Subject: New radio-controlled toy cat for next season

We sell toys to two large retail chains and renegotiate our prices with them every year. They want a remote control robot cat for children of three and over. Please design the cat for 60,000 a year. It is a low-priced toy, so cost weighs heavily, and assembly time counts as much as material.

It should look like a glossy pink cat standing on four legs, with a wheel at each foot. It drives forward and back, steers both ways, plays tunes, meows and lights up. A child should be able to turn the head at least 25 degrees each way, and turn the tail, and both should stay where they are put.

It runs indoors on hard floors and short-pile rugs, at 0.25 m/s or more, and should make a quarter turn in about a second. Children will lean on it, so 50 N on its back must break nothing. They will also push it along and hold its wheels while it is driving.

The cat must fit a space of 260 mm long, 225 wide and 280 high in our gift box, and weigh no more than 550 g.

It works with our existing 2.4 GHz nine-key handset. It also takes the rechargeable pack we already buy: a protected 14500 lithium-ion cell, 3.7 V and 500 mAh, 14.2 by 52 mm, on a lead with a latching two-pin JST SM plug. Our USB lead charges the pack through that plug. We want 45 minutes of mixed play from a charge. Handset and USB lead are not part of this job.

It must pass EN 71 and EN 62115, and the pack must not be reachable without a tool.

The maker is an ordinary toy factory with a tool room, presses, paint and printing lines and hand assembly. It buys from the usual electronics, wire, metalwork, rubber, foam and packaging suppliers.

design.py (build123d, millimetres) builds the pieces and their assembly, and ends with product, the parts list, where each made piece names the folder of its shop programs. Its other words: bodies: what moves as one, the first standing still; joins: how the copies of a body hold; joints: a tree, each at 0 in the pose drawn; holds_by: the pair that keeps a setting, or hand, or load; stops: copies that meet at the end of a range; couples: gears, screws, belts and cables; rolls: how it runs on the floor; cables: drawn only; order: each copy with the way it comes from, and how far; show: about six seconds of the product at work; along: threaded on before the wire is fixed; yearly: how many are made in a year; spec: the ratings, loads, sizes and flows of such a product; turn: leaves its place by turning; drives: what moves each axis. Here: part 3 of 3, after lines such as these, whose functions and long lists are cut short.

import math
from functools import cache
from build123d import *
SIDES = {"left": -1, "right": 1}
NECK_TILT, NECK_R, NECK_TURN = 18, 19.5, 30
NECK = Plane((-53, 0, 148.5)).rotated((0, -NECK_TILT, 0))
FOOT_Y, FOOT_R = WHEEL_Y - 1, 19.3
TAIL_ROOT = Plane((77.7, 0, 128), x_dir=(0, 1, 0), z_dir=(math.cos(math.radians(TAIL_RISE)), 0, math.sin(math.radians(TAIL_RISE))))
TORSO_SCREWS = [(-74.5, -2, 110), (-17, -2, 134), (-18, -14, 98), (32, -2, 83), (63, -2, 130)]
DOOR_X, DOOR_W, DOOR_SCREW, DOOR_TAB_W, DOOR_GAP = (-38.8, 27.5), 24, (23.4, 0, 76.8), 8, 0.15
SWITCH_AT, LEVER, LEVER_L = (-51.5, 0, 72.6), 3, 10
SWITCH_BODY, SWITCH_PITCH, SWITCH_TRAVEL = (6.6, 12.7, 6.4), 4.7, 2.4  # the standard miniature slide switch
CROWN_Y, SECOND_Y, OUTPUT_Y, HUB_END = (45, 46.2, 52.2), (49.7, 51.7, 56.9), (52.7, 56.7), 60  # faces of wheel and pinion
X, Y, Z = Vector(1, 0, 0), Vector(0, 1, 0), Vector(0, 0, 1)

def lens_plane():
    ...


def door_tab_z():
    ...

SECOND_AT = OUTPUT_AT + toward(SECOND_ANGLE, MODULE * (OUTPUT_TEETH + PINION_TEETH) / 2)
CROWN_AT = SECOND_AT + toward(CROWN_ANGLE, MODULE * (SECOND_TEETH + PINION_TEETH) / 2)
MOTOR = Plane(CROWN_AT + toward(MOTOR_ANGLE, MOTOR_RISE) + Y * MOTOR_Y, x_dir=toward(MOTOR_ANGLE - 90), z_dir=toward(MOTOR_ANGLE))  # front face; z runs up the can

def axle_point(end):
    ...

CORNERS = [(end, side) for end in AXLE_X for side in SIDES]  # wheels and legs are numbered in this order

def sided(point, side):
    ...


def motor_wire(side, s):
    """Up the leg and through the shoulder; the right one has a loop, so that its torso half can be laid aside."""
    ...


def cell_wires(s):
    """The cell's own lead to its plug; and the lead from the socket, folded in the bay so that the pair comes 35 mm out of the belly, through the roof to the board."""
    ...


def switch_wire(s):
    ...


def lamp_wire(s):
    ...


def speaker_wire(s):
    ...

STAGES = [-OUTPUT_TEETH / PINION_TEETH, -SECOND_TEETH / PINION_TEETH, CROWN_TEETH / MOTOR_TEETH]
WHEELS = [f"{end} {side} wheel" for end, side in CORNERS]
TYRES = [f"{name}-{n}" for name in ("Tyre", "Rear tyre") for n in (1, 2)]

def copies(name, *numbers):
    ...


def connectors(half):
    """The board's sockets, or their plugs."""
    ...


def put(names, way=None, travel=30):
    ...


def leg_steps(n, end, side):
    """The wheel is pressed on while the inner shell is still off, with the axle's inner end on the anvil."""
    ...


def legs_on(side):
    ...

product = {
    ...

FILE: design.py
    "joints": [
        *({"name": name, "type": "hinge", "on": "torso", "moves": name, "at": list(sided(axle_point(end) + Y * FOOT_Y, side)), "axis": list(Y)} for name, (end, side) in zip(WHEELS, CORNERS)),
        *({"name": f"{side} {name}", "type": "hinge", "on": "torso", "moves": f"{side} {name}", "at": list(sided(at, side)), "axis": list(axis)} for side in SIDES
          for name, at, axis in (("second gear", SECOND_AT + Y * SECOND_Y[1], Y), ("crown gear", CROWN_AT + Y * CROWN_Y[1], Y), ("rotor", MOTOR.origin, MOTOR.z_dir))),
        {"name": "neck", "type": "hinge", "on": "torso", "moves": "head", "at": list(NECK.origin), "axis": list(NECK.z_dir), "range": [-NECK_TURN, NECK_TURN], "holds_by": ["Friction pad-1", "Torso left-1"]},
        {"name": "tail", "type": "hinge", "on": "torso", "moves": "tail", "at": list(TAIL_ROOT.origin), "axis": list(TAIL_ROOT.z_dir), "holds_by": ["Tail ring-1", "Torso left-1"]},
        {"name": "switch", "type": "slide", "on": "torso", "moves": "switch lever", "at": list(SWITCH_AT), "axis": list(Y), "range": [0, SWITCH_TRAVEL], "holds_by": ["Switch lever-1", "Switch-1"]},
    ],
    "stops": [{"joint": "neck", "at": NECK_TURN, "between": ["Rear head shell-1", "Torso right-1"]}, {"joint": "neck", "at": -NECK_TURN, "between": ["Rear head shell-1", "Torso left-1"]},
              *({"joint": "switch", "at": at, "between": ["Switch lever-1", "Switch-1"]} for at in (0, SWITCH_TRAVEL))],
    "couples": [{"follows": f"{side} {follower}", "drive": driver, "ratio": ratio, "between": [f"{a}-{n}", f"{b}-{n}"]} for n, side in enumerate(SIDES, 1)
                for follower, driver, ratio, a, b in (("second gear", f"front {side} wheel", STAGES[0], "Second gear", "Output gear"),
                                                      ("crown gear", f"{side} second gear", STAGES[1], "Crown gear", "Second gear"),
                                                      ("rotor", f"{side} crown gear", STAGES[2] * SIDES[side], "Motor pinion", "Crown gear"))],
    # behind bridge, shunt and fuse (1.2 ohm) a motor stalls at 0.53 A and 3.5 mN m, and runs free at 4300 rpm; through 30.24 to 1 at 70%: 0.34 m/s
    "drives": [{"joint": f"front {side} wheel", "by": [f"Motor-{n}", f"Motor shaft-{n}"], "rated": 0.015, "peak": 0.074, "speed": 850} for n, side in enumerate(SIDES, 1)],
    "rolls": {"along": list(-X), "wheels": [[name, tyre] for name, tyre in zip(WHEELS, TYRES)]},
    # Rails: VBAT, 3.7 V from the cell (4.2 V when full), through a resetting fuse (1.5 A hold) and the slide switch, which so cuts both drives; 3.0 V, 60 mA, from the board's regulator.
    # On a full cell VBAT gives 1.8 A at most: 2 x 0.61 (motors stalled), 0.5 (sound), 0.06 (logic). A 5.1 V 5 W zener clamps it when the cat is pushed and its motors generate.
    # Cell: its own lead to the latching SM pair (3 A), which is parted for charging; then a 26 AWG pair to J1 (JST EH, 3 A). Switch: 26 AWG pair to J2 (JST PH, 2 A), in the plus line.
    # Left and right motor: a MOSFET bridge each, with a shunt that the controller reads; a 28 AWG pair up the leg and through the shoulder to J3 and J4 (PicoBlade, 1 A).
    # The controller lets a motor coast to rest before it reverses it, and opens a bridge at once above 0.65 A (the cat is pushed against its drive) and after 0.5 s above 0.35 A (a wheel is held).
    # Behind that, each motor has its own resetting fuse (0.2 A hold, 0.5 A trip); it runs on 0.14 A.
    # Chest lamp: an output of the controller, 8 mA, pair to J5 (JST ZH). Speaker: PAM8302 amplifier, 0.5 A, pair to J6 (PicoBlade). No brakes or encoders.
    "cables": [cable for s in (-1, 1) for cable in (motor_wire("left", s), motor_wire("right", s), *cell_wires(s), switch_wire(s), lamp_wire(s), speaker_wire(s))],
    "order": [
        *(step for n, corner in enumerate(CORNERS, 1) for step in leg_steps(n, *corner)),
        {"group": "tail", "steps": [put("Tail left-1"), put("Tail right-1", Y, 15), put("Tail ring-1", -TAIL_ROOT.z_dir, 10)]},
        {"group": "lamp", "steps": [put("Chest lens-1"), put("Chest lamp-1", -lens_plane().z_dir, 12)]},
        {"group": "board", "steps": [put("Main board-1"), put(connectors("socket"), Y, 10)]},
        {"group": "bay", "steps": [put("Cell bay-1"), put("Door nut-1", Z, 15), put("Cable tie-1", Z, 10)]},
        {"group": "cell lead", "steps": [put("Cell socket-1"), put("Cell plug-1", X, 10)]},
        {"group": "back of head", "steps": [put("Rear head shell-1"), {"put": copies("Friction pad", 1, 2), "path": [list(NECK.z_dir * 4), list(-X * 50)]}]},
        {"group": "right side", "steps": legs_on("right")},
        *legs_on("left"),
        put("Speaker-1", Y, 40), put("Speaker pad-1", Y), put("Speaker clamp-1", Y), put(copies("Clamp screw", 1, 2), Y), put("@board", Y), put(copies("Board screw", 1, 2), Y),
        put(["Switch-1", "Switch lever-1"], Y), put("@lamp", Y), put("@bay", Y, 40), put("@tail", Y),
        put(connectors("plug"), Y),
        put("@right side", Y, 50), put(copies("Torso screw", *range(1, len(TORSO_SCREWS) + 1)), Y, 65),
        put("@back of head", NECK.x_dir, 50), put("Face shell-1", -X, 50), put([*copies("Ear screw", 1, 2), *copies("Head screw", 1, 2)], X, 35),
        put("@cell lead", -Z), put("Cell-1", -Z),
        put("Retaining washer-1", -Z),  # it is turned onto the screw behind the door, and the three go on together
        {"put": ["Cell door-1"], "path": [[2.6, 0, 0], [0, 0, -25]], "turn": {"at": [DOOR_X[0], 0, door_tab_z()], "axis": list(Y), "angle": 8}}, put("Door screw-1", -Z, 15),
    ],
    "show": [{"light": True, "seconds": 0.5}, {"move": {"roll": 300}, "seconds": 2}, {"move": {"neck": NECK_TURN, "tail": 30}, "seconds": 1},
             {"move": {"neck": -NECK_TURN, "tail": -30}, "seconds": 1}, {"move": {"roll": 0, "neck": 0, "tail": 0}, "seconds": 2}],
    "spec": {"size": [230, 200, 250], "grams": 475, "volts": 3.7, "run_hours": 0.75},
}
